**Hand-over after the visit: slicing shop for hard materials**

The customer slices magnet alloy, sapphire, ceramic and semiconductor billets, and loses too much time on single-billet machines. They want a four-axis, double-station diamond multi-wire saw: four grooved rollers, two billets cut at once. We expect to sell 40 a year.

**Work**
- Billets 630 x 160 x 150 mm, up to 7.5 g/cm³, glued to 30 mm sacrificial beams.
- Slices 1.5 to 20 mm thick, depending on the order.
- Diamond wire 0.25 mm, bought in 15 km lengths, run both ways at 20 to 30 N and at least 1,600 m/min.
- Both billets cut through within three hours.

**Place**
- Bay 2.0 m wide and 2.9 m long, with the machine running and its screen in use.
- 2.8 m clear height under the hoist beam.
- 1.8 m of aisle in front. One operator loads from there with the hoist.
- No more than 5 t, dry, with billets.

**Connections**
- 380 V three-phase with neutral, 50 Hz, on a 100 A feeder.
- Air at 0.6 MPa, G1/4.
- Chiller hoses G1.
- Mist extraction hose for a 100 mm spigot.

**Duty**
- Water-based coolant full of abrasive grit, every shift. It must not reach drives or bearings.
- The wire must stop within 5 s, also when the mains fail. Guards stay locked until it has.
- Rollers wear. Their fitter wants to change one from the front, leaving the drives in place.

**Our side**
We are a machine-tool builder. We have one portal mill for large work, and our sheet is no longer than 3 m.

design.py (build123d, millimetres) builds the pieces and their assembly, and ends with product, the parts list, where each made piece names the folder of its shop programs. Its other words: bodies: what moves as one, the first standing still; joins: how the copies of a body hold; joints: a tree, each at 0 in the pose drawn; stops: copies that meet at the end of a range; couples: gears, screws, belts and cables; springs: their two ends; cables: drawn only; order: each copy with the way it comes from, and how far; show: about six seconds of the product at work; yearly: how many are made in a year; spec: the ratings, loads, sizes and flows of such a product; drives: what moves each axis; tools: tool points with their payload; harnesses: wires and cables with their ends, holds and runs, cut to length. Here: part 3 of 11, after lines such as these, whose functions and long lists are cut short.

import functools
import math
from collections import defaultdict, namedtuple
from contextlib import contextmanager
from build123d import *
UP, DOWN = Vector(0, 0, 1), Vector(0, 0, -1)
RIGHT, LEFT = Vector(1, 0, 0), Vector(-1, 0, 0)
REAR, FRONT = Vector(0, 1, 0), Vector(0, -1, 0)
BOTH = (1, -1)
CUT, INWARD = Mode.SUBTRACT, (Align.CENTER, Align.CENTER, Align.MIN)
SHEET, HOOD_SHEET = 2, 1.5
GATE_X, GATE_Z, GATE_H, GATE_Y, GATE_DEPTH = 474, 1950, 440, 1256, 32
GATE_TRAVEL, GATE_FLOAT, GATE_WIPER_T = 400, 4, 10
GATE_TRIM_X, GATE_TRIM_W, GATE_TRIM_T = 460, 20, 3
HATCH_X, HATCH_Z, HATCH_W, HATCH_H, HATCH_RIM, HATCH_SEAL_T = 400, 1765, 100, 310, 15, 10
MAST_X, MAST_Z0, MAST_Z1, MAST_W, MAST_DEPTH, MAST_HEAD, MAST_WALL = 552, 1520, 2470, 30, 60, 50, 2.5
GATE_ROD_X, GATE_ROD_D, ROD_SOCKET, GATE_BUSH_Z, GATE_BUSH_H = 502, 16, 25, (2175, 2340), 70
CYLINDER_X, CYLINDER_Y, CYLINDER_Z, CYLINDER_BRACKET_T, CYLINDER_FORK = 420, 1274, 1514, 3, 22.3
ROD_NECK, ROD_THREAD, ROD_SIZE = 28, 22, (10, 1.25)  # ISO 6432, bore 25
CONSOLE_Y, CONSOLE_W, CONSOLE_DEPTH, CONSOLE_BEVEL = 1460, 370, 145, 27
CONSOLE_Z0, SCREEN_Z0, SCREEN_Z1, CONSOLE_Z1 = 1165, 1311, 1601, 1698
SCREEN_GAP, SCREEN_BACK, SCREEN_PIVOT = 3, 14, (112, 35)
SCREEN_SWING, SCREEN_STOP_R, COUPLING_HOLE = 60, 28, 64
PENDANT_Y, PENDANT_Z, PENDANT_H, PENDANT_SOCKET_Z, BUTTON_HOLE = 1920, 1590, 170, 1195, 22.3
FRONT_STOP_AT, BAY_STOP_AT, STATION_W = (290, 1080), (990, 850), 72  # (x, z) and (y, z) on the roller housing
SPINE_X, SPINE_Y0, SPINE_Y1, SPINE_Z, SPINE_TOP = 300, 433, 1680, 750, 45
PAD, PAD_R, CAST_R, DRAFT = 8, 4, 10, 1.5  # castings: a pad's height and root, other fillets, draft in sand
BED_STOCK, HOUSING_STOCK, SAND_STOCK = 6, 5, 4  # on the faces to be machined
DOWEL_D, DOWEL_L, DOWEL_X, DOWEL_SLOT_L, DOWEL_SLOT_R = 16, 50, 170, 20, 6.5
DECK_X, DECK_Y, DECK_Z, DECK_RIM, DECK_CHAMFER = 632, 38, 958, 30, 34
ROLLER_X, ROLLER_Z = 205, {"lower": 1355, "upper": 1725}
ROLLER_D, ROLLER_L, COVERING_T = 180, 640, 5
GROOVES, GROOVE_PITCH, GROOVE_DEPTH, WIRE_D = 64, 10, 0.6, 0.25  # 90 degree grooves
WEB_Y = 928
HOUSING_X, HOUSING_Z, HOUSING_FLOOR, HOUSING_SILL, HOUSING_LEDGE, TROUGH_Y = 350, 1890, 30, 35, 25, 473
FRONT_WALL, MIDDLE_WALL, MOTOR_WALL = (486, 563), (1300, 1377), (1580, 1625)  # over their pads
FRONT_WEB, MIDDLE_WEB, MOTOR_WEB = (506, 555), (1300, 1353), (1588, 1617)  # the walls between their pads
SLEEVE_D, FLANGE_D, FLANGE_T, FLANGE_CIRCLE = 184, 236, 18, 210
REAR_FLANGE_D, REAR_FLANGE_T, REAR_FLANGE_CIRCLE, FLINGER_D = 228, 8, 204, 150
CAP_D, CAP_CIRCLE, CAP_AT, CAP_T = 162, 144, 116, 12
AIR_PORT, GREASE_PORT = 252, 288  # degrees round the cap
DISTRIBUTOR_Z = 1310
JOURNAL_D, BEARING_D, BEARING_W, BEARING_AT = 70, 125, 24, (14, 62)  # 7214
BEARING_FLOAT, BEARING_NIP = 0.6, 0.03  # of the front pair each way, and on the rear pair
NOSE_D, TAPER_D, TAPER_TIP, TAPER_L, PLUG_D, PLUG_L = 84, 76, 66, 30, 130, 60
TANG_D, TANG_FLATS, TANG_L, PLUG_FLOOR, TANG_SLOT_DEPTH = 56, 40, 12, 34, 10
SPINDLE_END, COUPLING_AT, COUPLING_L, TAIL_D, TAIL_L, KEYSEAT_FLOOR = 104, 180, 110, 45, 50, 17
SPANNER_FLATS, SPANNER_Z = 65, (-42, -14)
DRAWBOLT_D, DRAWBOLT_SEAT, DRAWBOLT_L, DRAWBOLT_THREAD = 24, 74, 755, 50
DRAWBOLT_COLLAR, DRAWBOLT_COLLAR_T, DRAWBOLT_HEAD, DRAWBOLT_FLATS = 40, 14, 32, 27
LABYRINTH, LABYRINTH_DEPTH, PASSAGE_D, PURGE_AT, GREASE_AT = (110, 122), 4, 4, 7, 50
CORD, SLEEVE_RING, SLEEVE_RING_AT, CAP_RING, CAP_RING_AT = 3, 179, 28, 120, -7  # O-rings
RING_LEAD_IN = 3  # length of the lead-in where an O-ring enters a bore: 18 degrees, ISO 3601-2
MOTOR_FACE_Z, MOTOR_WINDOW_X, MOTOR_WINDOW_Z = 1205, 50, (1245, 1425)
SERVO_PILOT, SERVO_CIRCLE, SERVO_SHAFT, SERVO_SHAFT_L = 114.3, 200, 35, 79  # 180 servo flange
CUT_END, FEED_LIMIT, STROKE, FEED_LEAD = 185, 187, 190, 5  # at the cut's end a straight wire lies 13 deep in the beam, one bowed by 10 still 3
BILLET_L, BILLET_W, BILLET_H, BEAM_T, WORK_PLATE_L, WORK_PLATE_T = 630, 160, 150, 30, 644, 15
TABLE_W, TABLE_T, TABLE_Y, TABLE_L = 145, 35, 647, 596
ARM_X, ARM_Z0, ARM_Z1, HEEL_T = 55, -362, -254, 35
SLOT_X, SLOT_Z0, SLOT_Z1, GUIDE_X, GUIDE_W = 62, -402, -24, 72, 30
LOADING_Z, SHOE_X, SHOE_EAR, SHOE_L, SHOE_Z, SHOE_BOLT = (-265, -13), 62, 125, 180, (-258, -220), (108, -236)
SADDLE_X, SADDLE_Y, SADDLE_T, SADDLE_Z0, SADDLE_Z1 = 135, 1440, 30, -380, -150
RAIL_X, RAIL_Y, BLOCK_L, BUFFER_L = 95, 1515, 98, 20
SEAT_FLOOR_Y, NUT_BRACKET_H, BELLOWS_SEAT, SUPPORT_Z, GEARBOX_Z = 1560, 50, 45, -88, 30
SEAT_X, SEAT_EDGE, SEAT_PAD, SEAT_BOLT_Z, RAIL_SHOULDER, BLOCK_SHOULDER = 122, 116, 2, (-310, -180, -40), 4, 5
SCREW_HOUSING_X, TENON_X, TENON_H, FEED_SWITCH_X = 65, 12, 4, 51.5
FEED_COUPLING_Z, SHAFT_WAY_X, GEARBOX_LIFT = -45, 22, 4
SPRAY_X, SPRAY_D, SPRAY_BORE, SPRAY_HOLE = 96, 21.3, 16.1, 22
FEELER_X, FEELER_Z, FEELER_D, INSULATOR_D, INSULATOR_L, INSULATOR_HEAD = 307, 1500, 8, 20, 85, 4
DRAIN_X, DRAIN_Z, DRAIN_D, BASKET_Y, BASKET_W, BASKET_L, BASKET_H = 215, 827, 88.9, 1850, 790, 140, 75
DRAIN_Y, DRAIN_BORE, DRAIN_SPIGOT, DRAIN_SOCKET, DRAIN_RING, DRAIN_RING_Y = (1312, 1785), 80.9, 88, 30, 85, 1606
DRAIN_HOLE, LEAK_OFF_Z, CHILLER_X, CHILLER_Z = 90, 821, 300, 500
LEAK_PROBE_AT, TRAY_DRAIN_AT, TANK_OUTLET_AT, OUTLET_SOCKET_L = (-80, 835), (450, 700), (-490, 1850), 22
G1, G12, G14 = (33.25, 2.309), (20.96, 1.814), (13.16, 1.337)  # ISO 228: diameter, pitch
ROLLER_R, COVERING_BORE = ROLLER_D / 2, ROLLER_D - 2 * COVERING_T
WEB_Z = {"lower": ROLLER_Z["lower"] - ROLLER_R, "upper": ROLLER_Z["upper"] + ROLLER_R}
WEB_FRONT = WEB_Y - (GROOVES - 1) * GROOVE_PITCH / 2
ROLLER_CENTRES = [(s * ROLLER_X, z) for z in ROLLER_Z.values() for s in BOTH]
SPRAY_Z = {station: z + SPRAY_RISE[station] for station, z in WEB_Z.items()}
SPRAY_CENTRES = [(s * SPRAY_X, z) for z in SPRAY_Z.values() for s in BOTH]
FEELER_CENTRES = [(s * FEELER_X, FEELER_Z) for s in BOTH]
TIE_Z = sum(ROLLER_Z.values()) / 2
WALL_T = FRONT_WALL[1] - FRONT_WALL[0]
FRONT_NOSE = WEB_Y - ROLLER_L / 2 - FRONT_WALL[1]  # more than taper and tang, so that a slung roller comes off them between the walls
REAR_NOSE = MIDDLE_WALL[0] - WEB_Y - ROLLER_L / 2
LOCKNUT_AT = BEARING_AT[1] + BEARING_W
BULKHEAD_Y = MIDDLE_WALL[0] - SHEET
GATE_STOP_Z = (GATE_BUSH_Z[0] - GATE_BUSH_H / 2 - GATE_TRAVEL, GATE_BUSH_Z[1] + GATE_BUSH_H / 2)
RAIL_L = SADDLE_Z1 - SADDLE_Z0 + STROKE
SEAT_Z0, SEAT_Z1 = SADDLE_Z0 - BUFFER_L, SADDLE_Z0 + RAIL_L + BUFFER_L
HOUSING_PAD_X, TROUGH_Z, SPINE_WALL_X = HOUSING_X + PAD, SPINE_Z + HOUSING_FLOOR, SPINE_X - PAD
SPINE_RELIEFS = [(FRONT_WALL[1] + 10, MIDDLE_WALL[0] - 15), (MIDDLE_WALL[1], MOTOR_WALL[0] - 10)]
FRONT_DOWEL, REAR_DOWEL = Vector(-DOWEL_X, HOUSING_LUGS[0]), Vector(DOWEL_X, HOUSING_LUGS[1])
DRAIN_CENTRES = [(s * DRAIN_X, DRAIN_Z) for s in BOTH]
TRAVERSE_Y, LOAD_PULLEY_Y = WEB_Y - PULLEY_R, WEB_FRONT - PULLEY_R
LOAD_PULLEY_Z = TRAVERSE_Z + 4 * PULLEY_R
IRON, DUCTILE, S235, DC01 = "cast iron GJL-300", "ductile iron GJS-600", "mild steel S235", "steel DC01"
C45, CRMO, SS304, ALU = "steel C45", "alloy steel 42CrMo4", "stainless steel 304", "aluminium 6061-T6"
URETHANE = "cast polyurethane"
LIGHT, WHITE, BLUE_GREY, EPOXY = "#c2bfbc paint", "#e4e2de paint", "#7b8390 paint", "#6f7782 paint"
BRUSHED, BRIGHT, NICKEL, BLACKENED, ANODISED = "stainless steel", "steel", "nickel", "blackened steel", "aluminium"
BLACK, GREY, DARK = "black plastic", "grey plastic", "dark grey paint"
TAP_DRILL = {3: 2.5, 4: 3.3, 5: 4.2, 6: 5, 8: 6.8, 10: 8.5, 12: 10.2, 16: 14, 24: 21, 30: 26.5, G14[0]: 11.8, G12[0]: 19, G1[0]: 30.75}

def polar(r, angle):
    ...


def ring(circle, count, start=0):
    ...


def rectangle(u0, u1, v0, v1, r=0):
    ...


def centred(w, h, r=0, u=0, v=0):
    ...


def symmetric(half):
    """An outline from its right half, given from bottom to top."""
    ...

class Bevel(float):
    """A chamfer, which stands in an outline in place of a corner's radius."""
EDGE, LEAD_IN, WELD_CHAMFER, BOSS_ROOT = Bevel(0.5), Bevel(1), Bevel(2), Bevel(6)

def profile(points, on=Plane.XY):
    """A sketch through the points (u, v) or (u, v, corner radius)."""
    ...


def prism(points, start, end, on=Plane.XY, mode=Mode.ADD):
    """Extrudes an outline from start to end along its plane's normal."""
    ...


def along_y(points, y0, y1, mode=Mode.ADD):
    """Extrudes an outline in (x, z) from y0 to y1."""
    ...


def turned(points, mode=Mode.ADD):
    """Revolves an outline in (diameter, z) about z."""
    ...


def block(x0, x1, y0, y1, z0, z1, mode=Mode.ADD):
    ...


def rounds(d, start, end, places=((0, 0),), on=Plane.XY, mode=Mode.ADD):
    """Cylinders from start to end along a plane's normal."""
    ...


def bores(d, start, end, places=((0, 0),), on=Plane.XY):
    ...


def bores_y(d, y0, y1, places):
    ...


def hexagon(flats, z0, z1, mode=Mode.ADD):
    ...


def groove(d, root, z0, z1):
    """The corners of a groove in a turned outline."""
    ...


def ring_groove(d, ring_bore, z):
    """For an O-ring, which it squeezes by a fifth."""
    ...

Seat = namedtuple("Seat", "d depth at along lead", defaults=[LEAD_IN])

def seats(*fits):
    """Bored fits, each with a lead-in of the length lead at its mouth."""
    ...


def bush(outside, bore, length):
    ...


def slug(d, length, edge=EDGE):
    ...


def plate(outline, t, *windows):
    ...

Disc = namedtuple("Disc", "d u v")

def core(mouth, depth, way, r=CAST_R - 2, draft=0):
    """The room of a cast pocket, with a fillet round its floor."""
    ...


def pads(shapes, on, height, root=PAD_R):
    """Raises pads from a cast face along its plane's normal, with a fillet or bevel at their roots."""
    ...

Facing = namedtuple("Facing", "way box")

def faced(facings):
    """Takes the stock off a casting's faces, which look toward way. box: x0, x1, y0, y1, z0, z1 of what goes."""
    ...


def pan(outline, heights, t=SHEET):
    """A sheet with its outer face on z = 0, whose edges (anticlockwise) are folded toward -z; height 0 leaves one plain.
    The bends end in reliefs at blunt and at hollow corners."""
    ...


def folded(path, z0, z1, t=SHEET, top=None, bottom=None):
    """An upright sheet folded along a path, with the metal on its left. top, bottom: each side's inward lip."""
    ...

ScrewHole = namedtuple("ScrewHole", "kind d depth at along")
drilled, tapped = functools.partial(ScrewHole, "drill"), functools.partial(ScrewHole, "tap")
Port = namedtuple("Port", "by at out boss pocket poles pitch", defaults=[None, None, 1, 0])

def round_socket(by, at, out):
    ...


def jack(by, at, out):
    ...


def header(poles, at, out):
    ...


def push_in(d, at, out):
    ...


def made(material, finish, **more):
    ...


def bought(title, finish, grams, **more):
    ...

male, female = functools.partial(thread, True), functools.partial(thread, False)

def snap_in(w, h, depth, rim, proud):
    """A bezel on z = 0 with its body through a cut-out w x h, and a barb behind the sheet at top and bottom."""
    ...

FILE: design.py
@made(DC01, WHITE)
def make_gate():
    with BuildPart() as p:
        pan(rectangle(-GATE_X, GATE_X, 0, GATE_H), GATE_DEPTH)
        shut = GATE_Z - GATE_TRAVEL
        slots = [(0, 2 * SLOT_X, WEB_Z["upper"] + ARM_Z1 + STROKE + 10, 8),  # for the table arm, spray bars and spindles
                 *((s * SPRAY_X, 28, SPRAY_Z["upper"] + 14, 13) for s in BOTH),
                 *((s * ROLLER_X, NOSE_D + 12, ROLLER_Z["upper"] + NOSE_D / 2 + 6, 47) for s in BOTH)]
        for x, w, top, r in slots:
            prism(rectangle(x - w / 2, x + w / 2, -w, top - shut, r), -GATE_DEPTH, 0, mode=CUT)
        for s in BOTH:  # each cylinder's rod is clamped where it stands
            prism(centred(11 + 2 * GATE_FLOAT, 11, 5, s * CYLINDER_X, GATE_Y - CYLINDER_Y), -SHEET, 0, Plane.XZ, CUT)
    return p.part


SHUTTER_Y = BULKHEAD_Y - HATCH_SEAL_T + 3


@made(DC01, WHITE)
def make_gate_shutter():
    """Stands on the gate's back and covers a hatch. The bend at its foot leads it onto the seal"""
    with BuildPart() as p:
        leg = SHUTTER_Y - GATE_Y - SHEET
        pan(centred(HATCH_W + 2 * HATCH_RIM + 4, HATCH_H + 2 * HATCH_RIM + 20), [leg, 0, leg, 0])
    return p.part


@made("aluminium 5052-H32", "#9aa1ad paint")
def make_gate_trim():
    return plate(centred(GATE_TRIM_W, GATE_H - 8, 2), GATE_TRIM_T)


@made("foam", "black rubber")
def make_front_gate_wiper():
    """Under the roof strip; shuts its slot in front of the gate. y runs from the gate's face"""
    trim = GATE_TRIM_X - GATE_TRIM_W / 2
    return plate(symmetric([(GATE_X, -20), (GATE_X, 1 - GATE_TRIM_T), (trim, 1 - GATE_TRIM_T), (trim, 1)]), GATE_WIPER_T)


@made("foam", "black rubber")
def make_rear_gate_wiper():
    """On the bulkhead; shuts the slot behind the lowered gate's top flange"""
    shutter = HATCH_X - HATCH_W / 2 - HATCH_RIM - 4
    edge = [(shutter, GATE_DEPTH - 1), (shutter, GATE_DEPTH), (GATE_X, GATE_DEPTH)]
    return plate(symmetric([*edge, (GATE_X, BULKHEAD_Y - GATE_Y)]), GATE_WIPER_T)


@made(SS304, "chrome")
def make_gate_rod():
    return slug(GATE_ROD_D, GATE_STOP_Z[1] - GATE_STOP_Z[0] + 2 * ROD_SOCKET, LEAD_IN)


@made(ALU, ANODISED, holes=[ScrewHole("counterbore", GATE_ROD_D + 0.1, ROD_SOCKET, (0, 0, 0), UP)])
def make_rod_holder():
    return plate(rectangle(-18, MAST_X - MAST_W - GATE_ROD_X, -25, 25, EDGE), 40)


@made("acetal (POM)", BLACK, holes=[drilled(GATE_ROD_D + 0.25, GATE_BUSH_H, (0, 0, GATE_BUSH_H / 2), DOWN)])
def make_gate_bush():
    with BuildPart() as p:
        block(GATE_X - GATE_ROD_X, 15, -16, 16, -GATE_BUSH_H / 2, GATE_BUSH_H / 2)
    return p.part


FORK_FLOOR = -GATE_ROD_D / 2 - GATE_FLOAT


@made("acetal (POM)", BLACK)
def make_gate_fork():
    """The right rod locates the gate. The left one only keeps it from turning, and floats in this slot by the welded frame's scatter"""
    with BuildPart() as p:
        add(make_gate_bush.__wrapped__())
        half = (GATE_ROD_D + 0.3) / 2
        block(FORK_FLOOR, GATE_ROD_D, -half, half, -GATE_BUSH_H / 2, GATE_BUSH_H / 2, CUT)
    return p.part


AIR_CYLINDER = "stainless air cylinder ISO 6432, 25 x 400, with pilot check valves and reed switches"
CYLINDER_ROD = ROD_NECK + ROD_THREAD + GATE_TRAVEL


BARREL_R, BANJO_X, REED_X = 14, -22, 16  # the air ports look toward the rollers, the reed switches away from them
BANJO_Z, REED_Z = (-22, -GATE_TRAVEL - 50), (-60, -GATE_TRAVEL - 30)
BARREL_PORTS = {"upper air": push_in(6, (BANJO_X, 0, BANJO_Z[0] - 6), DOWN), "lower air": push_in(6, (BANJO_X, 0, BANJO_Z[1] + 6), UP),
                "upper reed": Port("lead", (REED_X, 0, REED_Z[0] - 12), DOWN), "lower reed": Port("lead", (REED_X, 0, REED_Z[1] + 12), UP)}


@bought(AIR_CYLINDER, BRUSHED, 520, threads=[male((22, 1.5), 0, 22)], ports=BARREL_PORTS)
def make_cylinder_barrel():
    with BuildPart() as p:
        end = -GATE_TRAVEL - 45
        turned([(0, end - 15), (28, end - 15), (28, 0), (22, 0), (22, 22), (10.1, 22), (10.1, -30), (25, -30), (25, end), (0, end)])
        for banjo, reed in zip(BANJO_Z, REED_Z):
            block(BANJO_X - 7, -12.7, -7, 7, banjo - 6, banjo + 6)
            block(13, REED_X + 3, -3, 3, reed - 12, reed + 12)
    return p.part

@bought(AIR_CYLINDER, "chrome", 330, threads=[male(ROD_SIZE, CYLINDER_ROD - ROD_THREAD, CYLINDER_ROD)])
def make_cylinder_rod():
    with BuildPart() as p:
        turned([(0, -45), (24.9, -45), (24.9, -30), (10, -30), (10, CYLINDER_ROD), (0, CYLINDER_ROD)])
    return p.part


@made(SS304, BRUSHED)
def make_cylinder_bracket():
    """Welded to the bulkhead. The cylinder's nose slides into its fork, and the nut clamps it there"""
    t, fork, toe = CYLINDER_BRACKET_T, CYLINDER_FORK, -22
    with BuildPart() as p:
        pan(rectangle(-32, 32, toe, BULKHEAD_Y - CYLINDER_Y), [0, 0, 45, 0], t)
        bores(fork, -t, 0)
        block(-fork / 2, fork / 2, toe, 0, -t, 0, CUT)
    return p.part


# ================================================================ console (x from the side panel, y from its front end)

def console_wrap(back, height):
    folded([(back, 25), (back, 0), (CONSOLE_DEPTH, 0), (CONSOLE_DEPTH, CONSOLE_W), (back, CONSOLE_W), (back, CONSOLE_W - 25)], 0, height)


def console_floor(back):
    prism(rectangle(back + SHEET, CONSOLE_DEPTH - SHEET, SHEET, CONSOLE_W - SHEET, SHEET), 0, SHEET)


KEYPAD_AT = (230, 77)


@made(DC01, LIGHT)
def make_console_base():
    with BuildPart() as p:
        console_wrap(0, SCREEN_Z0 - SCREEN_GAP - CONSOLE_Z0)
        bores_y(BUTTON_HOLE, CONSOLE_W - SHEET, CONSOLE_W, [(CONSOLE_DEPTH / 2, 70)])  # stop button
        bores(20, CONSOLE_DEPTH - SHEET, CONSOLE_DEPTH, [KEYPAD_AT], Plane.YZ)
    return p.part


@made(DC01, LIGHT)
def make_console_plate():
    with BuildPart() as p:
        console_floor(0)
        bores(30.3, 0, SHEET, [SCREEN_PIVOT])
        with BuildSketch():  # the stop screw's slot
            with BuildLine(mode=Mode.PRIVATE):
                arc = CenterArc(SCREEN_PIVOT, SCREEN_STOP_R, 135 - SCREEN_SWING, SCREEN_SWING)
            SlotArc(arc, 8.7)
        extrude(amount=SHEET, mode=CUT)
    return p.part


CAP_H = CONSOLE_Z1 - SCREEN_Z1 - SCREEN_GAP


@made(DC01, LIGHT)
def make_console_cap():
    with BuildPart() as p:
        x, c = CONSOLE_DEPTH, CONSOLE_BEVEL
        folded([(x, 0), (x, CAP_H - c), (x - c, CAP_H), (0, CAP_H), (0, CAP_H - 50)], 0, CONSOLE_W)
    return p.part


@made(DC01, LIGHT)
def make_console_cap_end():
    x, z, c = CONSOLE_DEPTH - SHEET, CAP_H - SHEET, CONSOLE_BEVEL - SHEET * (1 - math.tan(math.pi / 8))
    return plate([(SHEET, 0), (x, 0), (x, z - c, SHEET), (x - c, z, SHEET), (SHEET, z, SHEET)], SHEET)


@made(DC01, LIGHT)
def make_screen_box():
    with BuildPart() as p:
        h = SCREEN_Z1 - SCREEN_Z0
        console_wrap(SCREEN_BACK, h)
        prism(centred(310, 210, 5, CONSOLE_W / 2, h / 2), CONSOLE_DEPTH - SHEET, CONSOLE_DEPTH, Plane.YZ, CUT)
    return p.part


@made(DC01, LIGHT)
def make_screen_lid():
    with BuildPart() as p:
        console_floor(SCREEN_BACK)
        bores(30.2, 0, SHEET, [SCREEN_PIVOT])
    return p.part


@made(DC01, LIGHT)
def make_screen_back():
    return plate(centred(CONSOLE_W - 50, SCREEN_Z1 - SCREEN_Z0), SHEET)


@made(S235, LIGHT)
def make_screen_pivot():
    with BuildPart() as p:  # hollow for the cable
        turned([(22, -3, 2), (38, -3, EDGE), (38, 0), (30, 0), (30, 12, LEAD_IN), (22, 12, 2)])
    return p.part


@made("acetal (POM)", BLACK)
def make_thrust_washer():
    return bush(44, 30.4, SCREEN_GAP)


@made("rubber NBR", "black rubber")
def make_friction_washer():
    return bush(44, 30.4, SCREEN_GAP + 0.5)  # squeezed 0.5


@made(SS304, BRUSHED)
def make_screen_plate():
    return plate(centred(CONSOLE_W - 20, SCREEN_Z1 - SCREEN_Z0 - 8, 3), SHEET, centred(290, 184, 4))


@bought("touch screen 12 inch, 24 V 18 W, with panel clips", BLACK, 1900, ports={"data": jack("RJ45", (55, 20, -45), DOWN), "supply": header(2, (15, 20, -45), DOWN)})
def make_touch_screen():
    with BuildPart() as p:
        snap_in(290, 184, 45, 9, 9)
        prism(centred(262, 164), 8, 9, mode=CUT)
    return p.part


@bought("membrane keypad 24 V: start, stop, unlock, reset", BLACK, 40, ports={"lead": Port("lead", (0, 0, 0), DOWN)})
def make_keypad():
    return plate(centred(220, 90, 28), 1.5)


@bought("emergency stop button 22 mm, two contacts 24 V", "red plastic", 70, threads=[male((22, 1.5), 0, -16)], ports={"socket": round_socket("M12 4", (0, 0, -42), DOWN)})
def make_stop_button():
    with BuildPart() as p:
        turned([(0, -42), (20, -42), (20, -16), (22, -16), (22, 0), (30, 0), (30, 10), (22, 10), (22, 18), (40, 18), (40, 32, 6), (0, 32)])
    return p.part


@bought("emergency stop button in an enclosure, two contacts 24 V, IP69", "yellow plastic", 250, ports={"socket": round_socket("M12 4", (STATION_W / 2, 0, 28), RIGHT)})
def make_stop_station():
    with BuildPart() as p:
        prism(centred(24, STATION_W + 32, 6), 0, 4)
        prism(centred(STATION_W, STATION_W, 6), 0, 55)
        turned([(0, 55), (30, 55), (30, 65), (22, 65), (22, 73), (40, 73), (40, 87, 6), (0, 87)])
    return p.part


@bought("hand pendant 24 V: three-position enabling switch, emergency stop, set-up key switch, jog keys, holding magnet, coiled lead 5 m", DARK, 600,
        ports={"lead": Port("mould", (0, -PENDANT_H / 2, 30), FRONT)})
def make_pendant():
    with BuildPart() as p:
        prism(centred(76, PENDANT_H, 12), 0, 40)
        rounds(32, 40, 62, [(0, PENDANT_H / 2 - 28)])
        rounds(20, 40, 48, [(0, 10), (-18, -35), (18, -35)])
        prism(centred(12, 60, 4, 40), 8, 32)  # the enabling switch
    return p.part


@bought("snap-in panel socket 22 mm, 12 poles, with the pendant's locking plug", BLACK, 40, material="PA6",
        ports={"lead": Port("mould", (0, 10, 30), REAR), "socket": round_socket("M12 12", (0, 0, -20), DOWN)})
def make_pendant_socket():
    with BuildPart() as p:
        d = BUTTON_HOLE
        turned([(0, -20), (d - 1, -20), (d - 1, -8), (d + 1, -SHEET), (d - 0.2, -SHEET), (d - 0.2, 0), (28, 0), (28, 4), (20, 4), (20, 40, 3), (0, 40)])
    return p.part


# ================================================================ rollers (a cartridge's z runs outward from the wall's wet face)

def housing_casting():
    """A trough with front, middle and motor walls, and a ledge for the deck"""
    stock, inner_x, top = HOUSING_STOCK, HOUSING_X - HOUSING_SILL, HOUSING_Z
    sole, deck, step = SPINE_Z - stock, DECK_Z + stock, MOTOR_FACE_Z
    underside = [(SPINE_Y0, sole)]
    for y0, y1 in SPINE_RELIEFS:
        underside += [(y0, sole), (y0, SPINE_Z + PAD, PAD_R), (y1, SPINE_Z + PAD, PAD_R), (y1, sole)]
    motor_wall = [(MOTOR_WEB[1], TROUGH_Z, 6), (MOTOR_WEB[1], step - PAD - stock, CAST_R), (MOTOR_WALL[1] + stock, step),
                  (MOTOR_WALL[1] + stock, top), (MOTOR_WEB[0], top), (MOTOR_WEB[0], DECK_Z, 40)]
    middle_wall = [(MIDDLE_WEB[1], DECK_Z, 20), (MIDDLE_WEB[1], top), (MIDDLE_WEB[0] - stock, top), (MIDDLE_WEB[0] - stock, deck, PAD_R)]
    front_wall = [(FRONT_WEB[1], deck, 6), (FRONT_WEB[1], top), (FRONT_WEB[0], top), (FRONT_WEB[0], deck, CAST_R), (TROUGH_Y, deck), (TROUGH_Y, TROUGH_Z, 6)]
    side = [*underside, (SPINE_Y1, sole), (SPINE_Y1, TROUGH_Z, PAD_R), *motor_wall, *middle_wall, *front_wall, (SPINE_Y0, TROUGH_Z, PAD_R)]
    ledge = symmetric([(HOUSING_X, DECK_Z - 29), (HOUSING_X, DECK_Z - 20, 8), (HOUSING_X + HOUSING_LEDGE, DECK_Z - 20, PAD_R), (HOUSING_X + HOUSING_LEDGE, deck)])
    flanges = [*(Disc(FLANGE_D + 8, *centre) for centre in ROLLER_CENTRES), *(Disc(40, *centre) for centre in FEELER_CENTRES),
               *(rectangle(s * ROLLER_X - 24, s * ROLLER_X + 24, DECK_Z + 40, ROLLER_Z["upper"]) for s in BOTH)]
    brackets = [centred(2 * ROLLER_X, 36, v=z - 3) for z in SPRAY_Z.values()]
    shoes = [rectangle(-SHOE_EAR - 5, SHOE_EAR + 5, z + SHOE_Z[0] - 2, z + SHOE_Z[1]) for z in WEB_Z.values()]
    sleeves = [*(Disc(SLEEVE_D + 36, *centre) for centre in ROLLER_CENTRES), *(Disc(64, s * ROLLER_X, TIE_Z) for s in BOTH)]
    bolts_and_drains = [centred(2 * DRAIN_X + 126, 86, v=DRAIN_Z + 8), *(centred(130, 40, v=WEB_Z["lower"] + z) for z in SEAT_BOLT_Z[:2])]
    with BuildPart() as p:
        prism(side, -HOUSING_X, HOUSING_X, Plane.YZ)
        along_y(symmetric([(HOUSING_X, sole), (HOUSING_X, top, 120)]), SPINE_Y0, SPINE_Y1, Mode.INTERSECT)
        along_y(ledge, TROUGH_Y, MIDDLE_WALL[0])
        for y0, y1, floor in ((FRONT_WEB[1], MIDDLE_WEB[0], TROUGH_Z), (MIDDLE_WEB[1], MOTOR_WEB[0], LEAK_OFF_Z - 16)):
            add(core(profile(rectangle(-inner_x, inner_x, y0, y1, CAST_R), Plane.XY.offset(DECK_Z + 40)), DECK_Z + 40 - floor, DOWN), mode=CUT)
        for x in (-210, 0, 210):
            add(core(profile(centred(190, 130, 20, x, TROUGH_Z + 85), Plane.XZ.offset(-TROUGH_Y)), FRONT_WEB[0] - TROUGH_Y, REAR), mode=CUT)
        pads(flanges + brackets + shoes, Plane.XZ.offset(-FRONT_WEB[0]), FRONT_WEB[0] - FRONT_WALL[0] + stock, BOSS_ROOT)
        pads(sleeves, Plane.XZ.offset(-FRONT_WEB[1]), FRONT_WEB[1] - FRONT_WALL[1] - stock, BOSS_ROOT)
        pads(flanges, Plane.XZ.offset(-MIDDLE_WEB[1]), MIDDLE_WEB[1] - MIDDLE_WALL[1] - stock, BOSS_ROOT)
        pads([rectangle(-SEAT_X - 12, SEAT_X + 12, WEB_Z["lower"] + SEAT_Z0, top - 10)], Plane.XZ.offset(-MOTOR_WEB[0]), PAD + stock)
        pads(bolts_and_drains, Plane.XZ.offset(-MOTOR_WEB[1]), -PAD - stock)
        for s in BOTH:
            distributors = [centred(36, 104, 0, sum(web) / 2, DISTRIBUTOR_Z) for web in (FRONT_WEB, MIDDLE_WEB)]
            pads([Disc(82, WEB_Y + s * (LOAD_PULLEY_Y - WEB_Y), LOAD_PULLEY_Z), *distributors], Plane.YZ.offset(s * HOUSING_X), s * (PAD + stock))
        for z in WEB_Z.values():
            along_y(rectangle(-BILLET_W / 2 - 6, BILLET_W / 2 + 6, z + LOADING_Z[0], z + LOADING_Z[1], 12), TROUGH_Y, WEB_Y, CUT)  # loading window
            along_y(rectangle(-SLOT_X, SLOT_X, z + SLOT_Z0, z + SLOT_Z1, 8), WEB_Y, SADDLE_Y, CUT)  # the table arm's slot
            along_y(rectangle(-GUIDE_X, GUIDE_X, z + SLOT_Z0, z + SLOT_Z1, 8), SLOT_BELLOWS_Y - GUIDE_W / 2, SLOT_BELLOWS_Y + GUIDE_W / 2, CUT)  # guides its bellows
        along_y(centred(44, 56, 6, v=WEB_Z["lower"] + SLOT_Z0), WEB_Y, BULKHEAD_Y, CUT)  # seats the lowest bellows' tab
        along_y(rectangle(-MOTOR_WINDOW_X, MOTOR_WINDOW_X, *MOTOR_WINDOW_Z, 10), SADDLE_Y, SPINE_Y1, CUT)  # the lower feed motor's window
        bores_y(SLEEVE_D - 2 * stock, TROUGH_Y, SADDLE_Y, ROLLER_CENTRES)
        bores_y(SERVO_PILOT - 2 * stock, SADDLE_Y, SPINE_Y1, ROLLER_CENTRES)
    return p.part


def housing_facings():
    x, top, deck = HOUSING_X + 60, HOUSING_Z + 10, (DECK_Z, DECK_Z + 15)
    return [Facing(DOWN, (-x, x, SPINE_Y0 - 10, SPINE_Y1 + 10, SPINE_Z - 20, SPINE_Z)),
            Facing(UP, (-x, x, SPINE_Y0, FRONT_WALL[0] + 5, *deck)), Facing(UP, (-x, x, FRONT_WALL[1], MIDDLE_WALL[0], *deck)),
            *(Facing(UP, (s * (HOUSING_X + 5), s * x, SPINE_Y0, WEB_Y, *deck)) for s in BOTH),
            Facing(FRONT, (-x, x, SPINE_Y0, FRONT_WALL[0], DECK_Z + 20, top)),
            Facing(REAR, (-x, x, FRONT_WALL[1], FRONT_WALL[1] + 50, DECK_Z + 20, top)),
            Facing(FRONT, (-x, x, MIDDLE_WALL[0] - 50, MIDDLE_WALL[0], DECK_Z, top)),
            Facing(REAR, (-x, x, MIDDLE_WALL[1], MIDDLE_WALL[1] + 50, DECK_Z + 20, top)),
            Facing(FRONT, (-SEAT_X - 30, SEAT_EDGE, MOTOR_WALL[0] - 50, MOTOR_WALL[0], DRAIN_Z, top)),  # leaves the feeds' shoulder
            Facing(REAR, (-x, x, MOTOR_WALL[1], SPINE_Y1, TROUGH_Z + 5, top)),
            *(Facing(RIGHT * s, (s * HOUSING_PAD_X, s * x, SPINE_Y0, SPINE_Y1, z - 56, z + reach))
              for s in BOTH for z, reach in ((LOAD_PULLEY_Z, 46), (DISTRIBUTOR_Z, 56)))]


SEAT_MOUTHS = [(FRONT_WALL[0], REAR), (FRONT_WALL[1], FRONT), (MIDDLE_WALL[0], REAR)]
HOUSING_SEATS = [Seat(SLEEVE_D, WALL_T, (x, y, z), way, RING_LEAD_IN) for x, z in ROLLER_CENTRES for y, way in SEAT_MOUTHS]  # H7, in line
MOTOR_SEATS = [Seat(SERVO_PILOT, WALL_T, (x, MOTOR_WALL[1], z), FRONT) for x, z in ROLLER_CENTRES]
DRAIN_SEATS = [Seat(DRAIN_HOLE, MOTOR_WEB[1] - DRAIN_Y[0] - DRAIN_SOCKET, (x, MOTOR_WEB[1], z), FRONT, RING_LEAD_IN) for x, z in DRAIN_CENTRES]
# The O-ring's way through the pad, the socket and the inlet: diameter, and y of the front end
DRAIN_STEPS = [(DRAIN_HOLE + 2 * LEAD_IN, MOTOR_WEB[1]), (DRAIN_SPIGOT + 0.1, DRAIN_Y[0]), (round(DRAIN_BORE), MIDDLE_WALL[0] - CAST_R)]
LIFTING_EYES = [tapped(24, 36, (0, sum(web) / 2, HOUSING_Z), DOWN) for web in (FRONT_WEB, MIDDLE_WEB)]
KEY_HOLE, TIE_CENTRES = 32, [(s * ROLLER_X, TIE_Z) for s in BOTH]  # in the motor wall, to reach the tie bars' screws
LEAK_PORTS = {G1[0]: (0, MOTOR_WALL[1], LEAK_OFF_Z), G14[0]: (LEAK_PROBE_AT[0], MOTOR_WALL[1], LEAK_PROBE_AT[1])}
LEAK_OFF = [step for d, mouth in LEAK_PORTS.items() for step in (tapped(d, 20, mouth, FRONT), drilled(TAP_DRILL[d], 50, mouth, FRONT))]


def dowel_slot():
    """The front dowel locates the housing. The rear one only squares it, in a slot 16 H7 that points at the front one"""
    along = (REAR_DOWEL - FRONT_DOWEL).normalized()
    points = [REAR_DOWEL + along * u + UP.cross(along) * v for u, v, _ in centred(DOWEL_SLOT_L, DOWEL_D)]
    return [(p.X, p.Y, DOWEL_SLOT_R) for p in points]


@made(IRON, EPOXY, holes=LIFTING_EYES + LEAK_OFF)
def make_roller_housing():
    with BuildPart() as p:
        add(housing_casting())
        faced(housing_facings())
        seats(*HOUSING_SEATS, *MOTOR_SEATS, *DRAIN_SEATS)
        for d, y in DRAIN_STEPS:
            bores_y(d, y, MOTOR_WALL[1], DRAIN_CENTRES)
        bores_y(KEY_HOLE, MOTOR_WALL[1] - WALL_T, MOTOR_WALL[1], TIE_CENTRES)
        bores_y(SPRAY_HOLE, FRONT_WALL[0], MIDDLE_WALL[1], SPRAY_CENTRES)
        bores_y(INSULATOR_D, FRONT_WALL[0], MIDDLE_WALL[1], FEELER_CENTRES)
        prism(dowel_slot(), SPINE_Z, TROUGH_Z, mode=CUT)
    return p.part


@made(SS304, BRUSHED)
def make_tie_bar():
    return slug(50, BULKHEAD_Y - FRONT_WALL[1], LEAD_IN)


@made(CRMO, NICKEL)
def make_roller_core():
    with BuildPart() as p:
        end = ROLLER_L / 2
        half = [(PLUG_D - 4, end - PLUG_L), (PLUG_D, end - PLUG_L), (PLUG_D, end, LEAD_IN), (ROLLER_D - 2 * COVERING_T, end, LEAD_IN)]
        turned(half + [(d, -z, *edge) for d, z, *edge in half[::-1]])
    return p.part


@made(CRMO, NICKEL)
def make_roller_plug():
    """Shrunk into each end of the core, 0.1 tight. Its taper sits on a spindle's nose, and its slot takes the driving tang."""
    with BuildPart() as p:
        turned([(TAPER_D, 0), (PLUG_D + 0.1, 0, EDGE), (PLUG_D + 0.1, 3 - PLUG_L), (PLUG_D - 2, -PLUG_L), (DRAWBOLT_D + 1, -PLUG_L, LEAD_IN),
                (DRAWBOLT_D + 1, -PLUG_FLOOR), (TAPER_TIP, -PLUG_FLOOR), (TAPER_TIP, -TAPER_L)])
        prism(centred(TANG_D + 2, TANG_FLATS + 0.2, 8.5), -PLUG_FLOOR - TANG_SLOT_DEPTH, -PLUG_FLOOR, mode=CUT)
    return p.part


@made(URETHANE, "#c98a2b plastic")
def make_roller_covering():
    """Polyurethane of 92 Shore A, cast onto the plugged core, then trued and grooved while the roller runs on its own tapers."""
    with BuildPart() as p:
        end, bore, grooves = ROLLER_L / 2, COVERING_BORE, []
        for k in range(GROOVES):
            z = WEB_FRONT - WEB_Y + k * GROOVE_PITCH
            grooves += [(ROLLER_D, z - GROOVE_DEPTH), (ROLLER_D - 2 * GROOVE_DEPTH, z), (ROLLER_D, z + GROOVE_DEPTH)]
        turned([(bore, -end), (ROLLER_D, -end), *grooves, (ROLLER_D, end), (bore, end)])
    return p.part


def passage(angle, z):
    """From a port in the cap along the sleeve, then inward. The housing's bore shuts the cross hole's outer end."""
    return [drilled(PASSAGE_D, CAP_AT - z + 2, (*polar(CAP_CIRCLE / 2, angle), CAP_AT), DOWN),
            drilled(PASSAGE_D, (SLEEVE_D - JOURNAL_D) / 2, (*polar(SLEEVE_D / 2, angle), z), polar(-1, angle))]


FLANGE_BOLTS, REAR_FLANGE_BOLTS = ring(FLANGE_CIRCLE, 4, 45), ring(REAR_FLANGE_CIRCLE, 4, 45)
JACKING_THREADS = [tapped(10, FLANGE_T, (x, y, WALL_T + FLANGE_T), DOWN) for x, y in ring(FLANGE_CIRCLE, 2)]
REAR_JACKING_THREADS = [tapped(8, REAR_FLANGE_T, (x, y, -REAR_FLANGE_T), UP) for x, y in ring(REAR_FLANGE_CIRCLE, 2, 90)]
SLEEVE_PASSAGES, SLEEVE_FIT = passage(AIR_PORT, PURGE_AT) + passage(GREASE_PORT, GREASE_AT), SLEEVE_D - 0.03


def sleeve(outside):
    """Purge air spreads in the groove round the spindle and leaves through the labyrinth."""
    with BuildPart() as p:
        gap, lip, (inner, outer) = NOSE_D + 1, BEARING_AT[0], LABYRINTH
        face = [(gap, 0), (inner, 0), (inner, LABYRINTH_DEPTH), (outer, LABYRINTH_DEPTH), (outer, 0)]
        inside = [(CAP_D, CAP_AT, EDGE), (BEARING_D + 2, CAP_AT), (BEARING_D, CAP_AT - 3), *groove(BEARING_D, BEARING_D + 1, lip + 3, lip)[:3],
                  (112, lip), (112, lip - 2), (gap, lip - 2), *groove(gap, gap + 4, PURGE_AT + 2.5, PURGE_AT - 2.5)]
        turned(face + outside + inside)
    return p.part


@made(C45, NICKEL, holes=SLEEVE_PASSAGES + JACKING_THREADS)
def make_cartridge_sleeve():
    d, top = SLEEVE_FIT, WALL_T + FLANGE_T
    return sleeve([(d - 2, 0), (d, 3), *ring_groove(d, SLEEVE_RING, SLEEVE_RING_AT), *groove(d, SLEEVE_D - 1, WALL_T - 3, WALL_T)[:3],
                   (FLANGE_D, WALL_T, EDGE), (FLANGE_D, top, LEAD_IN), (CAP_D, top)])


@made(C45, NICKEL, holes=SLEEVE_PASSAGES + REAR_JACKING_THREADS)
def make_rear_sleeve():
    """Its flange lies on the wet face, round the flinger, so that the whole cartridge leaves forward, clear of the feeds."""
    d, t = SLEEVE_FIT, REAR_FLANGE_T
    collar = [(FLINGER_D + 6, 0), (FLINGER_D + 6 + 2 * t, -t), (REAR_FLANGE_D, -t, EDGE), (REAR_FLANGE_D, 0, EDGE)]
    return sleeve([*collar, *groove(d, SLEEVE_D - 1, 0, 3)[1:], *ring_groove(d, SLEEVE_RING, SLEEVE_RING_AT), (d, WALL_T - 3), (d - 2, WALL_T), (CAP_D, WALL_T)])


FLINGER_SEAT, FLINGER_Z = NOSE_D + 0.08, (-6, -1)


def spindle_outline(nose, shoulder=BEARING_AT[0]):
    """From the taper's tip over the flinger's seat and the journal (k5) to the end of the M70 x 2 thread, with a relief at each shoulder."""
    journal, (z0, z1) = JOURNAL_D + 0.01, FLINGER_Z
    return [(TAPER_TIP, -nose - TAPER_L, EDGE), (TAPER_D, -nose), (TAPER_D, z0, 1), (FLINGER_SEAT, z0), (FLINGER_SEAT, z1), (NOSE_D - 0.2, 0),
            (NOSE_D - 0.2, shoulder, EDGE), *groove(journal, JOURNAL_D - 0.8, shoulder, shoulder + 3)[1:],
            *groove(journal, JOURNAL_D - 3, LOCKNUT_AT - 2, LOCKNUT_AT + 2)[:3], (JOURNAL_D, LOCKNUT_AT + 3.5), (JOURNAL_D, SPINDLE_END, Bevel(1.5))]


LOCKNUT_THREAD = male((JOURNAL_D, 2), LOCKNUT_AT + 2, SPINDLE_END)
REAR_TIP = -REAR_NOSE - TAPER_L - TANG_L


@made(CRMO, NICKEL, threads=[LOCKNUT_THREAD])
def make_front_spindle():
    """Its shoulder holds the bearings off the sleeve's, so that it follows the roller's taper both ways."""
    with BuildPart() as p:
        bore, outside = DRAWBOLT_D + 1, spindle_outline(FRONT_NOSE, BEARING_AT[0] + BEARING_FLOAT)
        turned([*outside, (52, SPINDLE_END, LEAD_IN), (52, DRAWBOLT_SEAT, 1), (bore, DRAWBOLT_SEAT), (bore, -FRONT_NOSE - TAPER_L, LEAD_IN)])
    return p.part


@made(CRMO, NICKEL, holes=[tapped(DRAWBOLT_D, 46, (0, 0, REAR_TIP), UP)], threads=[LOCKNUT_THREAD, female(DRAWBOLT_D, REAR_TIP, REAR_TIP + 46)])
def make_rear_spindle():
    """The coupling drives it by a key, and its tang drives the roller. A spanner on its flats, laid against the tie bar, holds it for the drawbolt."""
    with BuildPart() as p:
        end, root = COUPLING_AT + TAIL_L, REAR_TIP + TANG_L
        tail = [(55, SPINDLE_END, 2), (55, COUPLING_AT, EDGE), *groove(TAIL_D, TAIL_D - 0.8, COUPLING_AT, COUPLING_AT + 3)[1:], (TAIL_D, end, LEAD_IN), (0, end)]
        turned([(0, REAR_TIP), (TANG_D, REAR_TIP, LEAD_IN), (TANG_D, root), *spindle_outline(REAR_NOSE), *tail])
        for s in BOTH:
            block(-TANG_D, TANG_D, s * TANG_FLATS / 2, s * TANG_D, REAR_TIP, root, CUT)
            block(s * SPANNER_FLATS / 2, s * TAPER_D, -TAPER_D, TAPER_D, *SPANNER_Z, CUT)
        prism(centred(14, 40, 6.9, 0, COUPLING_AT + TAIL_L / 2), KEYSEAT_FLOOR, TAIL_D, Plane.YZ, CUT)  # keyseat DIN 6885
    return p.part


@bought("parallel key DIN 6885 A 14 x 9 x 40", BRIGHT, 37)
def make_spindle_key():
    return plate(centred(14, 40, 6.9), 9)


@made(SS304, BRUSHED)
def make_flinger():
    """Its rib runs in the sleeve's labyrinth, 1 clear all round."""
    with BuildPart() as p:
        (z0, z1), inner, outer, rib = FLINGER_Z, LABYRINTH[0] + 2, LABYRINTH[1] - 2, LABYRINTH_DEPTH - 1
        turned([(NOSE_D, z0, EDGE), (FLINGER_D, z0, EDGE), (FLINGER_D, z1, EDGE), (outer, z1), (outer, rib, EDGE), (inner, rib, EDGE), (inner, z1), (NOSE_D, z1)])
    return p.part


SPINDLE_BEARING = "angular contact ball bearing 7214 AC P4, 70 x 125 x 24"


@bought(SPINDLE_BEARING, BRIGHT, 500)
def make_spindle_bearing_inner():
    with BuildPart() as p:
        w = BEARING_W
        turned([(JOURNAL_D, 0), (87, 0), (87, 4), (104, 6), (104, w - 6), (87, w - 4), (87, w), (JOURNAL_D, w)])
    return p.part


@bought(SPINDLE_BEARING, BRIGHT, 600)
def make_spindle_bearing_outer():
    with BuildPart() as p:
        w = BEARING_W
        turned([(108, 0), (BEARING_D, 0), (BEARING_D, w), (108, w), (95.5, w - 4.9), (104.1, w - 5.9), (104.1, 5.9), (95.5, 4.9)])
    return p.part


SPACER_L = BEARING_AT[1] - BEARING_AT[0] - BEARING_W


@made(C45, BRIGHT)
def make_inner_spacer():
    """Ground together with the outer spacer, so that the bearings, back to back, keep the preload that they are sold with."""
    with BuildPart() as p:
        turned(rectangle(JOURNAL_D + 0.1, 84, 0, SPACER_L, EDGE))
    return p.part


@made(C45, BRIGHT, holes=[drilled(PASSAGE_D, 10, (*polar(BEARING_D / 2, a), SPACER_L / 2), polar(-1, a)) for a in range(GREASE_PORT % 90, 360, 90)])
def make_outer_spacer():
    """Grease runs round its groove and in through four holes."""
    with BuildPart() as p:
        d, middle = BEARING_D - 0.1, SPACER_L / 2
        turned([(110, 0, EDGE), (d, 0, EDGE), *groove(d, BEARING_D - 4, middle - 3, middle + 3), (d, SPACER_L, EDGE), (110, SPACER_L, EDGE)])
    return p.part


@bought("precision locknut M70 x 2 with locking screws", BLACKENED, 330, threads=[female((JOURNAL_D, 2), 0, 16)])
def make_spindle_locknut():
    with BuildPart() as p:
        add(bush(92, JOURNAL_D, 16))
        with PolarLocations(46, 4):
            Box(7, 8, 40, mode=CUT)
    return p.part


CAP_RECESS, CAP_RECESS_DEPTH = (76, 106), 3


@made(SS304, BRUSHED)
def make_front_cap():
    """Its spigot stops short of the outer ring, so that this end floats."""
    with BuildPart() as p:
        z, d, (inner, outer), depth = LOCKNUT_AT + 2 * BEARING_FLOAT - CAP_AT, BEARING_D - 0.1, CAP_RECESS, CAP_RECESS_DEPTH
        face = [(outer + 2 * depth, CAP_T), (outer, CAP_T - depth), (inner, CAP_T - depth), (inner - 2 * depth, CAP_T), (0, CAP_T)]
        turned([(0, 0), (110, 0, 1), (110, z, EDGE), (d, z, LEAD_IN), *ring_groove(d, CAP_RING, CAP_RING_AT), (d, 0), (CAP_D, 0, EDGE), (CAP_D, CAP_T, LEAD_IN), *face])
    return p.part


@made(C45, NICKEL)
def make_rear_cap():
    """Its spigot is ground to the measured stack, to nip the outer rings before the flange seats. Two grooves full of grease seal the gap round the spindle."""
    with BuildPart() as p:
        z, d, gap = LOCKNUT_AT - BEARING_NIP - CAP_AT, BEARING_D - 0.1, 56
        seal = [(gap, CAP_T), *groove(gap, gap + 4, 10, 7), *groove(gap, gap + 4, 5, 2), (gap, 0)]
        turned([(110, 0, 1), (110, z, EDGE), (d, z, LEAD_IN), (d, 0), (CAP_D, 0, EDGE), (CAP_D, CAP_T, LEAD_IN), *seal])
    return p.part

DRAWBOLT_OUTLINE = [(0, -DRAWBOLT_L), (DRAWBOLT_D - 4, -DRAWBOLT_L), (DRAWBOLT_D, 2 - DRAWBOLT_L), (DRAWBOLT_D, 0), (DRAWBOLT_COLLAR, 0), (DRAWBOLT_COLLAR, DRAWBOLT_COLLAR_T)]


@made(CRMO, BLACKENED, threads=[male(DRAWBOLT_D, -DRAWBOLT_L, DRAWBOLT_THREAD - DRAWBOLT_L)])
def make_drawbolt():
    """Screws into the rear spindle and at 300 N m draws both tapers home with 62 kN. One socket, 38 across in the front spindle's recess of 52, turns it."""
    with BuildPart() as p:
        turned([*DRAWBOLT_OUTLINE, (0, DRAWBOLT_COLLAR_T)])
        hexagon(DRAWBOLT_FLATS, DRAWBOLT_COLLAR_T, DRAWBOLT_HEAD)
    return p.part


@bought("swivel push-in elbow M6 for tube 4", NICKEL, 9, threads=[male(6, 0, -6)], ports={"tube": Port("fitting", (0, -6, 10), FRONT)})
def make_port_elbow():
    with BuildPart() as p:
        turned([(3, -6), (6, -6), (6, 0), (12, 0), (12, 16, 2), (0, 16), (0, 11), (3, 11)])
    return p.part


@bought("bearing temperature and vibration sensor 24 V, IP68, stud M6", BRUSHED, 90, threads=[male(6, 0, -8)], ports={"socket": round_socket("M12 4", (0, 0, 32), UP)})
def make_bearing_sensor():
    with BuildPart() as p:
        turned([(0, -8), (6, -8, EDGE), (6, 0), (22, 0), (22, 32, 2), (0, 32)])
        hexagon(24, 0, 7)
    return p.part


DISTRIBUTOR_PORTS = {**{f"tube {k}": push_in(4, (20, 20 * k - 30, 15), RIGHT) for k in range(4)}, "face": push_in(6, (0, 0, 30), UP),
                     "end 1": push_in(6, (0, 50, 15), REAR), "end 2": push_in(6, (0, -50, 15), FRONT)}


@bought("air and grease distributor: three ports for hose 6, four for tube 4, two nipples, blanking plugs", NICKEL, 280, ports=DISTRIBUTOR_PORTS)
def make_distributor():
    return plate(centred(40, 100, 2), 30)


@bought("disc coupling 82 x 110, keyed clamp hubs 45 and 35, 250 N m", ANODISED, 2300)
def make_roller_coupling():
    with BuildPart() as p:
        turned([(45, 0), (82, 0), (82, 50), (66, 50), (66, 62), (82, 62), (82, COUPLING_L), (SERVO_SHAFT, COUPLING_L), (SERVO_SHAFT, 56), (45, 56)])
        block(0, 26.3, -7, 7, 0, 56, CUT)
        block(0, 20.8, -5, 5, 56, COUPLING_L, CUT)
    return p.part


# ================================================================ feeds (y as in the machine, z from the web)

SEAT_FLOOR, SEAT_BACK = SEAT_FLOOR_Y - RAIL_Y, MOTOR_WALL[0] - RAIL_Y
TENON_GROOVE, ARM_TIP, ARM_PARTING = SADDLE_T - TENON_H - 0.5, TABLE_Y - SADDLE_Y, ARM_Z1 + SAND_STOCK
SLOT_BELLOWS_Y, DIVIDER_Y = MIDDLE_WALL[0] + 25, SADDLE_Y + 18


def drawn(height):
    """How far a sand casting's wall leans over this height."""
    return round(height * math.tan(math.radians(DRAFT)), 1)


def feed_seat_casting():
    """A channel, parted at its back, with a pad for the screw housing. y runs from the rails' seats."""
    back, top, floor = SEAT_BACK + SAND_STOCK, -RAIL_SHOULDER - SAND_STOCK, SEAT_FLOOR + SEAT_PAD
    with BuildPart() as p:
        extrude(profile(rectangle(-SEAT_X, SEAT_X, SEAT_Z0 - 3, SEAT_Z1 + 3, 8), Plane.XZ.offset(-back)), back - top, taper=DRAFT)
        prism(symmetric([(78, top), (78 - drawn(floor - top), floor, 8)]), SEAT_Z0 - 3, SEAT_Z1 + 3, mode=CUT)
        extrude(profile(rectangle(-SCREW_HOUSING_X, SCREW_HOUSING_X, SUPPORT_Z, GEARBOX_Z + 5, 8), Plane.XZ.offset(-floor)), SEAT_PAD + SAND_STOCK, taper=30)
        fillet(p.edges(Select.LAST).group_by(Axis.Y)[-1], 3)
        shaft, case, ledge = SHAFT_WAY_X + 3, MOTOR_WINDOW_X - 2, GEARBOX_Z - 6
        notches = [symmetric([(shaft, FEED_COUPLING_Z + 30, 8), (shaft, ledge, 6), (case, ledge, 6), (case, SEAT_Z1 + 20)]),
                   rectangle(6 - case, case - 6, SEAT_Z0 - 20, SEAT_Z0 + GEARBOX_LIFT, 4)]
        for notch in notches:  # the lower gearbox leaves rearward between the two seats
            extrude(profile(notch, Plane.XZ.offset(-back)), back - SEAT_FLOOR + 2 * SAND_STOCK, taper=-DRAFT, mode=CUT)
    return p.part


@made(IRON, EPOXY, holes=[tapped(10, 20, (s * RAIL_X, 40, SEAT_Z1 + 3), DOWN) for s in BOTH])  # for eye bolts
def make_feed_seat():
    """Each rib has a shoulder for its rail; the rebate in the back lies against the motor wall's shoulder."""
    with BuildPart() as p:
        add(feed_seat_casting())
        x, shoulder, rebate = SEAT_X + 1, RAIL_X + 14, SEAT_BACK - HOUSING_STOCK - 2
        front = [(x, -RAIL_SHOULDER), (shoulder, -RAIL_SHOULDER), (shoulder, 0), (SCREW_HOUSING_X + 1, 0), (SCREW_HOUSING_X + 1, SEAT_FLOOR)]
        back = [(-x, SEAT_BACK), (SEAT_EDGE, SEAT_BACK), (SEAT_EDGE, rebate), (x, rebate)]
        prism(symmetric(front) + back, SEAT_Z0 - 10, SEAT_Z1 + 10, mode=Mode.INTERSECT)
    return p.part


def rail_section(w, h, play=0.0):
    x = w / 2 + play
    return symmetric([(x, 0), (x, 0.35 * h + play), (x - 0.12 * w, 0.45 * h + play), (x - 0.12 * w, 0.6 * h - play), (x, 0.7 * h - play), (x, h + play)])


def rail_block(w, h, length, gap, rail):
    with BuildPart() as p:
        block(-w / 2, w / 2, -0.32 * length, 0.32 * length, gap, h)
        block(1 - w / 2, w / 2 - 1, -length / 2, length / 2, gap, h - 2)  # end caps and wipers
        along_y(rail_section(*rail, 0.04), -length / 2, length / 2, CUT)
    return p.part


@bought("linear guide rail, size 30, 420 long", BRIGHT, 1880)
def make_feed_rail():
    with BuildPart() as p:
        along_y(rail_section(28, 26), -RAIL_L / 2, RAIL_L / 2)
    return p.part


@bought("linear guide ball block, size 30, with wipers and grease nipple", BRIGHT, 880)
def make_feed_block():
    return rail_block(60, RAIL_Y - SADDLE_Y - SADDLE_T, BLOCK_L, 6, (28, 26))


@made(ALU, ANODISED)
def make_feed_buffer():
    return plate(centred(26, BUFFER_L), 38)


@made(S235, BLACKENED)
def make_saddle():
    """The right blocks lie against its shoulder; the groove takes the table arm's tenon."""
    with BuildPart() as p:
        prism(rectangle(-SADDLE_X, SADDLE_X, SADDLE_Z0, SADDLE_Z1, 5), -BLOCK_SHOULDER, SADDLE_T)
        block(-SADDLE_X, RAIL_X + 30, SADDLE_Z0, SADDLE_Z1, -BLOCK_SHOULDER, 0, CUT)
        block(-TENON_X, TENON_X, SADDLE_Z0, SADDLE_Z1, TENON_GROOVE, SADDLE_T, CUT)
    return p.part


def table_arm_casting():
    """A cantilever, parted at its top and ribbed below, with a dam for the slot's bellows. y runs from the saddle's face."""
    up, down, dam = drawn(SADDLE_Z1 - ARM_PARTING), drawn(ARM_PARTING - SADDLE_Z0), SLOT_BELLOWS_Y - SADDLE_Y
    back, front = TENON_H + SAND_STOCK + 3, -HEEL_T - 6
    side = [(back - down, SADDLE_Z0), (back, ARM_PARTING), (back - up, SADDLE_Z1), (front + up, SADDLE_Z1, PAD_R), (front, ARM_PARTING, CAST_R),
            (ARM_TIP, ARM_PARTING), (ARM_TIP + drawn(54), ARM_PARTING - 54, PAD_R), (dam - 64, ARM_Z0), (-HEEL_T - drawn(20), ARM_Z0, 6), (-HEEL_T, SADDLE_Z0, PAD_R)]
    bay = (dam - 10 - ARM_TIP) / 3
    pockets = [*((ARM_TIP + 20 + k * bay, ARM_TIP + (k + 1) * bay - 20 * (k == 2)) for k in range(3)), (dam + 20, front - 4)]
    with BuildPart() as p:
        prism(side, -ARM_X, ARM_X, Plane.YZ)
        along_y(symmetric([(ARM_X - down, SADDLE_Z0), (ARM_X, ARM_PARTING), (ARM_X - up, SADDLE_Z1)]), ARM_TIP, back, Mode.INTERSECT)
        for y0, y1 in pockets:
            add(core(profile(rectangle(18 - ARM_X, ARM_X - 18, y0, y1, 15), Plane.XY.offset(ARM_Z0)), ARM_Z1 - 26 - ARM_Z0, UP, draft=2), mode=CUT)
    return p.part


TABLE_ARM_FACINGS = [Facing(UP, (-ARM_X - 5, ARM_X + 5, ARM_TIP - 5, -HEEL_T - 20, ARM_Z1, ARM_Z1 + 20)),
                     Facing(REAR, (-ARM_X - 5, ARM_X + 5, TENON_H, 20, SADDLE_Z0 - 5, SADDLE_Z1 + 5)),
                     *(Facing(REAR, (s * (TENON_X - 0.02), s * (ARM_X + 5), 0, 20, SADDLE_Z0 - 5, SADDLE_Z1 + 5)) for s in BOTH)]


@made(DUCTILE, EPOXY, holes=[tapped(10, 16, (0, -250, ARM_Z1), DOWN)])  # for an eye bolt
def make_table_arm():
    with BuildPart() as p:
        add(table_arm_casting())
        faced(TABLE_ARM_FACINGS)
    return p.part


NUT_SEAT, CUFF_SEAT, SCREW_PASSAGE = Seat(50, 41, (0, 0, 0), UP), Seat(40, NUT_BRACKET_H - BELLOWS_SEAT, (0, 0, NUT_BRACKET_H), DOWN), 34


@made(C45, BLACKENED)
def make_nut_bracket():
    """Takes the ball nut from below and the cuff of the screw's bellows from above."""
    with BuildPart() as p:
        prism(rectangle(-45, 45, SADDLE_Y + SADDLE_T - RAIL_Y, 38, LEAD_IN), 0, NUT_BRACKET_H)
        bores(SCREW_PASSAGE, 0, NUT_BRACKET_H)
        seats(NUT_SEAT, CUFF_SEAT)
    return p.part


FEED_SCREW = "ball screw 32 x 5, C3, with flanged nut"
SUPPORT_FLANGE = 22
